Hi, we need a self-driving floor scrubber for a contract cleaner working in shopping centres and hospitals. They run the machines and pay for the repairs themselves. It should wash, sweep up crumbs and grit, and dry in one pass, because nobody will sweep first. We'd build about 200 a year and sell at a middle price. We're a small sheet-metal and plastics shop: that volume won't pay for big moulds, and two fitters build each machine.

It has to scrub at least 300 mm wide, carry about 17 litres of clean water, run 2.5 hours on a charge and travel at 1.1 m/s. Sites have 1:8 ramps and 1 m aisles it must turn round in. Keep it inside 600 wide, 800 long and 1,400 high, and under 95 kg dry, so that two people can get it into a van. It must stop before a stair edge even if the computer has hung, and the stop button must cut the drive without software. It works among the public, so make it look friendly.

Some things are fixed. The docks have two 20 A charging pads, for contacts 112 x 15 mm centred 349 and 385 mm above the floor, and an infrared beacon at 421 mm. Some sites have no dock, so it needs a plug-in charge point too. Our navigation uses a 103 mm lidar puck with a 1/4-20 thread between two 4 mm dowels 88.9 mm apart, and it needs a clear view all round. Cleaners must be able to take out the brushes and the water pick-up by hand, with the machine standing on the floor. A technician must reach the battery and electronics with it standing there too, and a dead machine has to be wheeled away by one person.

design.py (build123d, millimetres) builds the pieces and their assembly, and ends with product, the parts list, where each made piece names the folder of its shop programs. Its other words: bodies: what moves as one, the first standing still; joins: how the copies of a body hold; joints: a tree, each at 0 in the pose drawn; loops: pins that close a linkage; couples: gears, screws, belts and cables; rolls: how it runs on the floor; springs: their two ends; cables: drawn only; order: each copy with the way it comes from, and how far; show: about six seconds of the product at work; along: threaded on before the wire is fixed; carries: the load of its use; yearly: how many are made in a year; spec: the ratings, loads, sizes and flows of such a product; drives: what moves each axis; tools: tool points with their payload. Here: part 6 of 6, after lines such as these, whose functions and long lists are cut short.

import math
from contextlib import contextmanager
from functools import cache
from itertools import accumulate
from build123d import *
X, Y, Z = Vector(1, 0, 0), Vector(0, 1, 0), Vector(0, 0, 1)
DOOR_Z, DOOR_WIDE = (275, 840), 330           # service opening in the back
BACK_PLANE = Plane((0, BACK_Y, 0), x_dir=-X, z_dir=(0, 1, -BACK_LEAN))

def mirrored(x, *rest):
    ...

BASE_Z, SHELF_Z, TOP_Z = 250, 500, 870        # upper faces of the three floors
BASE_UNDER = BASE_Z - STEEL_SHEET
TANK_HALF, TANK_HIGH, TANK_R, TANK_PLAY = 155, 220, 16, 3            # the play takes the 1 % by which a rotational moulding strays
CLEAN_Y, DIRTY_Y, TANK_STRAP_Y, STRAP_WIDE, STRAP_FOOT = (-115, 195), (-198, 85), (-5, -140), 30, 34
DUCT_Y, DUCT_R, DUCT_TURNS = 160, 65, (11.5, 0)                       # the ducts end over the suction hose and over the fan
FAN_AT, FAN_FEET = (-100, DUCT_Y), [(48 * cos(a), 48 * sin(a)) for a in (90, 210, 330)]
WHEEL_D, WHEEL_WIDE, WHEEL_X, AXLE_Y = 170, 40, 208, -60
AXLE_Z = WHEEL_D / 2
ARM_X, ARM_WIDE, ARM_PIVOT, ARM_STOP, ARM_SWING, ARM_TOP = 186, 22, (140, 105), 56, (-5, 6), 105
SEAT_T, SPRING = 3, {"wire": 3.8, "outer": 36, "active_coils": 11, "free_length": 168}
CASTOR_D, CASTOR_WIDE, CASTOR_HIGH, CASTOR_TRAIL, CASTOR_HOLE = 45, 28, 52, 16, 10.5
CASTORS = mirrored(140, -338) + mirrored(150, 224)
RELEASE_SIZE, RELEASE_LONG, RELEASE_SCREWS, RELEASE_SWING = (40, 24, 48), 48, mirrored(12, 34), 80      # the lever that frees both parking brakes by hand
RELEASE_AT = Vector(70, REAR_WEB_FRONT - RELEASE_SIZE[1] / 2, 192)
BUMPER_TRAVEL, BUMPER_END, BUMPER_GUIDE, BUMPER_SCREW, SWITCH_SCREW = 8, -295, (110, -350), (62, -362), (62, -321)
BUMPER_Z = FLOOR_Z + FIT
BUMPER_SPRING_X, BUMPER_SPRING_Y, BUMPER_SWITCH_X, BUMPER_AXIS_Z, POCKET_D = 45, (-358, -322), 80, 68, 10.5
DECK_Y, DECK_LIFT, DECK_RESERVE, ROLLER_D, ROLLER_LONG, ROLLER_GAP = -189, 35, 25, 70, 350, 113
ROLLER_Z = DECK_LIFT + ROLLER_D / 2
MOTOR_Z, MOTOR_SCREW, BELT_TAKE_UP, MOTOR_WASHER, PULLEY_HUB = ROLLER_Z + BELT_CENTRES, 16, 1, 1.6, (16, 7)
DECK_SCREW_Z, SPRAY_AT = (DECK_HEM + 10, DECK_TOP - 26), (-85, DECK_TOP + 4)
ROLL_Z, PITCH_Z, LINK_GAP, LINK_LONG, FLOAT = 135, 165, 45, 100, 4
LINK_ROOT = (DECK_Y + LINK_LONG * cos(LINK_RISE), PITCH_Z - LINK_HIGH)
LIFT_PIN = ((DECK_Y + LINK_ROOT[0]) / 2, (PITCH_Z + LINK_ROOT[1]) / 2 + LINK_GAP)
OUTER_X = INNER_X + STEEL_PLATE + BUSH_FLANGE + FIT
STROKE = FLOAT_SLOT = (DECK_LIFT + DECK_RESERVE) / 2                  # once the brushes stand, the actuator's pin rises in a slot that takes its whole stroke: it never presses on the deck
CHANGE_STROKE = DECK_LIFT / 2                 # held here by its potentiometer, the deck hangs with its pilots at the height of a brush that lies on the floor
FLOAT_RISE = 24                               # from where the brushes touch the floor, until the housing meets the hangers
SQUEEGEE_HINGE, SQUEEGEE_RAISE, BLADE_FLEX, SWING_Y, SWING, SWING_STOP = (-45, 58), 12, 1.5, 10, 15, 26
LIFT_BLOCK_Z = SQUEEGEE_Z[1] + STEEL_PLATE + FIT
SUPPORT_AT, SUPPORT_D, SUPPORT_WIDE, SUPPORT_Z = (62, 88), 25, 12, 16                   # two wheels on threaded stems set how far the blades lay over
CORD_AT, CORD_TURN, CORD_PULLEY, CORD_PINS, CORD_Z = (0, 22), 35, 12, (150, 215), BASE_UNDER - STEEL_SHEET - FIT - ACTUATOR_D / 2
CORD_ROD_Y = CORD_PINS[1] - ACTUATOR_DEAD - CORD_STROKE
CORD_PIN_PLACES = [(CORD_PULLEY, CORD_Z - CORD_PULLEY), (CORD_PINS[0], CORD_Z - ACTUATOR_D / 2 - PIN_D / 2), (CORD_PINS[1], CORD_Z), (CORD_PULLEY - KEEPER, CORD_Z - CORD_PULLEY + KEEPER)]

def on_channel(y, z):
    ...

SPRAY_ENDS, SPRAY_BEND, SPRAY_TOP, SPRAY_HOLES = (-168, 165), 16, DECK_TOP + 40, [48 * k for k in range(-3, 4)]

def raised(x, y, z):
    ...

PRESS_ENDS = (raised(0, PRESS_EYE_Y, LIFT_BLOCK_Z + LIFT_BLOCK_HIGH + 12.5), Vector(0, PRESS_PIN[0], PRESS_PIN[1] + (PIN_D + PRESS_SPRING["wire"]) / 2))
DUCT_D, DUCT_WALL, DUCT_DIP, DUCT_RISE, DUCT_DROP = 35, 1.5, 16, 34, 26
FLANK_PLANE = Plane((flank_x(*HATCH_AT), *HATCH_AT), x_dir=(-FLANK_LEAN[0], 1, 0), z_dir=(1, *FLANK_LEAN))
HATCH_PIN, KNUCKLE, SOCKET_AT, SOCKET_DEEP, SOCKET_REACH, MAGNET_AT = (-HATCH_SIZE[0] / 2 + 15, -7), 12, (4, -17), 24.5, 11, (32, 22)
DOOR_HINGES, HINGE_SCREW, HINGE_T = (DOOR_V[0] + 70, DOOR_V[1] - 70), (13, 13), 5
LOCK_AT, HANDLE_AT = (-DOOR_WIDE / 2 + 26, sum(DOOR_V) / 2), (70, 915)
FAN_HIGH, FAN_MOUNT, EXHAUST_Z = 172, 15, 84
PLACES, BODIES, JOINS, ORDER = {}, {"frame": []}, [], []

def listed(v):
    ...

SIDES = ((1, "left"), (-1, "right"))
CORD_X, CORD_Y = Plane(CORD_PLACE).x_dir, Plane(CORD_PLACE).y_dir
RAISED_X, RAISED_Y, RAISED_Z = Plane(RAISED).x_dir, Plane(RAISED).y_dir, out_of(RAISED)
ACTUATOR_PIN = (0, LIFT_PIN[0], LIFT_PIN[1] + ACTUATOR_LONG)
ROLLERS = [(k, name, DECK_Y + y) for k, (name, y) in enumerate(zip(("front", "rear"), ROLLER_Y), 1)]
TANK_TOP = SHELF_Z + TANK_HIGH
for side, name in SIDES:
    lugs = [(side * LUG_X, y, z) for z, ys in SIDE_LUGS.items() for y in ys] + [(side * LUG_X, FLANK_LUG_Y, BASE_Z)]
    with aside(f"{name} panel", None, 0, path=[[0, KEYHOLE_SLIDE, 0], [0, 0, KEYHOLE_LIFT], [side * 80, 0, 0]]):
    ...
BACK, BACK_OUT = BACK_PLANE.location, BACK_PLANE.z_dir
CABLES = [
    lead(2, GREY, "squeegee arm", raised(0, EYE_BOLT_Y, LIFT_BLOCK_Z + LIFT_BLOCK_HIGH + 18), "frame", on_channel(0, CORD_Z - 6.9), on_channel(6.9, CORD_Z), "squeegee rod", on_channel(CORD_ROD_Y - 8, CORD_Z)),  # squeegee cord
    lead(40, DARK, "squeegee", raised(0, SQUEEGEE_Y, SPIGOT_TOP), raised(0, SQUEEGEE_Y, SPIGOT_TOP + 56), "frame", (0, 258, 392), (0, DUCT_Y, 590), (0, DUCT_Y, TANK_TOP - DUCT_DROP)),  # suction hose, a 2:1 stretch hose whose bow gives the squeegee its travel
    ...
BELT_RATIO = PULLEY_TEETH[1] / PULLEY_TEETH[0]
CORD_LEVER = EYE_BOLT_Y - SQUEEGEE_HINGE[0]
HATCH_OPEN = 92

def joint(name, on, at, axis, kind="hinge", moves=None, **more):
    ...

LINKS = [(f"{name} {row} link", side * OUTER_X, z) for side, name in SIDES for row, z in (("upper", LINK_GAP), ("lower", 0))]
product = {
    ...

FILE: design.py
    "joints": [
        *(joint(f"{name} arm", "frame", (side * ARM_X, *ARM_PIVOT), X, range=list(ARM_SWING)) for side, name in SIDES),
        *(joint(f"{name} wheel", f"{name} arm", (side * WHEEL_X, AXLE_Y, AXLE_Z), X) for side, name in SIDES),
        *(joint(f"castor {k}", "frame", (x, y, CASTOR_HIGH), Z) for k, (x, y) in enumerate(CASTORS, 1)),
        *(joint(f"castor wheel {k}", f"castor {k}", (x, y + CASTOR_TRAIL, CASTOR_D / 2), X) for k, (x, y) in enumerate(CASTORS, 1)),
        joint("bumper", "frame", (0, BUMPER_GUIDE[1], BUMPER_Z), Y, "slide", range=[0, BUMPER_TRAVEL]),
        # the pin in its slot, which the floor lifts through the brushes
        joint("deck float", "frame", ACTUATOR_PIN, Z, "turn-slide", "deck actuator", about=listed(X), range={"slide": [0, FLOAT_RISE]}, after={"deck lift": CHANGE_STROKE}, holds_by="load"),
        joint("deck lift", "deck actuator", (0, *LIFT_PIN), -Z, "slide", "deck rod", range=[0, STROKE]),      # on a level floor the last of it goes into the slot
        *(joint(name, "frame", (x, LINK_ROOT[0], LINK_ROOT[1] + z), X) for name, x, z in LINKS),
        joint("carrier", "left upper link", (OUTER_X, DECK_Y, PITCH_Z + LINK_GAP), X),
        joint("deck pitch", "carrier", (0, DECK_Y, PITCH_Z), X, moves="gimbal", range=[-FLOAT, FLOAT], holds_by="load"),
        joint("deck roll", "gimbal", (0, DECK_Y, ROLL_Z), Y, moves="deck", range=[-FLOAT, FLOAT], holds_by="load"),
        *(joint(f"{name} roller", "deck", (0, y, ROLLER_Z), X) for _, name, y in ROLLERS),
        *(joint(f"{name} motor", "deck", (0, y, MOTOR_Z), X) for _, name, y in ROLLERS),
        joint("squeegee lift", "frame", (0, *SQUEEGEE_HINGE), -X, moves="squeegee arm", range=[0, SQUEEGEE_RAISE + BLADE_FLEX]),      # the cord only lifts; its weight and the spring bring it down
        joint("squeegee swing", "squeegee arm", raised(0, SWING_Y, LIFT_BLOCK_Z), RAISED_Z, moves="squeegee", range=[-SWING, SWING], holds_by="load"),
        *(joint(f"{name} support", "squeegee", raised(*at, SUPPORT_Z), X) for (_, name), at in zip(SIDES, mirrored(*SUPPORT_AT))),
        joint("squeegee rod", "frame", on_channel(CORD_ROD_Y, CORD_Z), -CORD_Y, "slide"),
        joint("cord pulley", "frame", on_channel(*CORD_PIN_PLACES[0]), CORD_X),
        joint("brake release", "frame", RELEASE_AT, X, range=[0, RELEASE_SWING], holds_by=["Release housing-1", "Release lever-1"]),
        joint("hatch", "frame", FLANK_PLANE.from_local_coords((HATCH_PIN[0], 0, HATCH_PIN[1])), -FLANK_PLANE.y_dir, range=[0, HATCH_OPEN], holds_by=HATCH_CATCH),
        joint("door", "frame", BACK_PLANE.from_local_coords((DOOR_WIDE / 2, DOOR_HINGES[0], HINGE_T)), BACK_PLANE.y_dir, range=[0, 180], after={"latch": 90}, holds_by="hand"),
        joint("latch", "door", BACK_PLANE.from_local_coords((*LOCK_AT, 0)), BACK_OUT, range=[0, 90], holds_by=["Latch body-1", "Latch knob-1"]),
    ],
    "loops": [{"between": ["deck rod", "left upper link"], "at": listed((0, *LIFT_PIN)), "axis": [1, 0, 0]},
              *({"between": [name, "carrier"], "at": listed((x, DECK_Y, PITCH_Z + z)), "axis": [1, 0, 0]} for name, x, z in LINKS[1:])],
    "couples": [*({"follows": f"{name} motor", "drive": f"{name} roller", "between": [f"Motor pulley-{k}", f"Roller pulley-{k}"], "belt": f"Belt-{k}"} for k, name, _ in ROLLERS),
                {"follows": "squeegee rod", "drive": "squeegee lift", "ratio": round(math.radians(CORD_LEVER), 3), "cable": True}],
    "springs": [*({"copy": f"Wheel spring-{k}", "from": ["frame", listed((side * ARM_X, AXLE_Y, BASE_UNDER - SEAT_T))], "to": [f"{name} arm", listed((side * ARM_X, AXLE_Y, ARM_TOP + SEAT_T))]} for k, (side, name) in enumerate(SIDES, 1)),
                *({"copy": f"Bumper spring-{k}", "from": ["frame", [side * BUMPER_SPRING_X, BUMPER_SPRING_Y[1], BUMPER_AXIS_Z]], "to": ["bumper", [side * BUMPER_SPRING_X, BUMPER_SPRING_Y[0], BUMPER_AXIS_Z]]} for k, (side, _) in enumerate(SIDES, 1)),
                {"copy": "Squeegee spring-1", "from": ["squeegee arm", listed(PRESS_ENDS[0])], "to": ["frame", listed(PRESS_ENDS[1])]}],
    "drives": [*({"joint": f"{name} wheel", "by": [f"Hub stator-{k}", f"Hub rotor-{k}"], "rated": 7, "peak": 20, "speed": 750, "brake": True} for k, (_, name) in enumerate(SIDES, 1)),
               *({"joint": f"{name} roller", "by": [f"Brush motor-{k}", f"Brush motor shaft-{k}"], "rated": 1.1, "peak": 2.4, "speed": 3000 * 6 / BELT_RATIO} for k, name, _ in ROLLERS),
               # the actuators have no brake, but their screws lock themselves
               {"joint": "deck lift", "by": ["Actuator housing-1", "Actuator rod-1"], "rated": 500, "peak": 500, "speed": 10, "brake": True},
               {"joint": "squeegee lift", "by": ["Cord actuator housing-1", "Cord actuator rod-1"], "rated": 30, "peak": 30, "speed": 8, "brake": True}],
    # the payload is the water, which moves from the clean tank to the recovery tank
    "tools": [{"on": "Clean tank-1", "at": [0, sum(CLEAN_Y) / 2, BASE_Z + TANK_HIGH / 2], "payload_kg": 17}],
    "rolls": {"along": [0, -1, 0], "wheels": [["left wheel", "Tyre-1"], ["right wheel", "Tyre-2"], *([f"castor wheel {k}", f"Castor wheel-{k}"] for k in range(1, 5))]},
    "cables": CABLES,
    "order": ORDER,
    "show": [{"move": {"deck lift": CHANGE_STROKE, "squeegee lift": SQUEEGEE_RAISE}, "seconds": 1.5},
             {"move": {"deck lift": STROKE, "deck float.slide": DECK_RESERVE / 2}, "seconds": 0.7},
             {"move": {"roll": 500, "front roller": 1440, "rear roller": -1440, "squeegee swing": 8}, "seconds": 2, "steady": True},
             {"move": {"roll": 900, "front roller": 2880, "rear roller": -2880, "squeegee swing": 0}, "seconds": 1.5, "steady": True},
             {"move": {"deck lift": 0, "deck float.slide": 0, "squeegee lift": 0}, "seconds": 1.5}],
    "carries": [{"on": ["Clean tank-1"], "newtons": 175}],
    "spec": {"grams": 77000, "volts": 24, "watts": 450, "run_hours": 2.5,
             "flows": [{"of": "water", "bar": 1, "in": [SPRAY_ENDS[0], DECK_Y + SPRAY_AT[0], SPRAY_TOP - 3], "out": listed((0, DECK_Y + SPRAY_AT[0], SPRAY_AT[1] - 3.5)), "bore": 1.2},
                       {"of": "air", "bar": 0.1, "in": [0, DUCT_Y, TANK_TOP - DUCT_DROP + 5], "out": [*FAN_AT, SHELF_Z + FAN_MOUNT + FAN_HIGH - 10], "bore": 5}]},
}
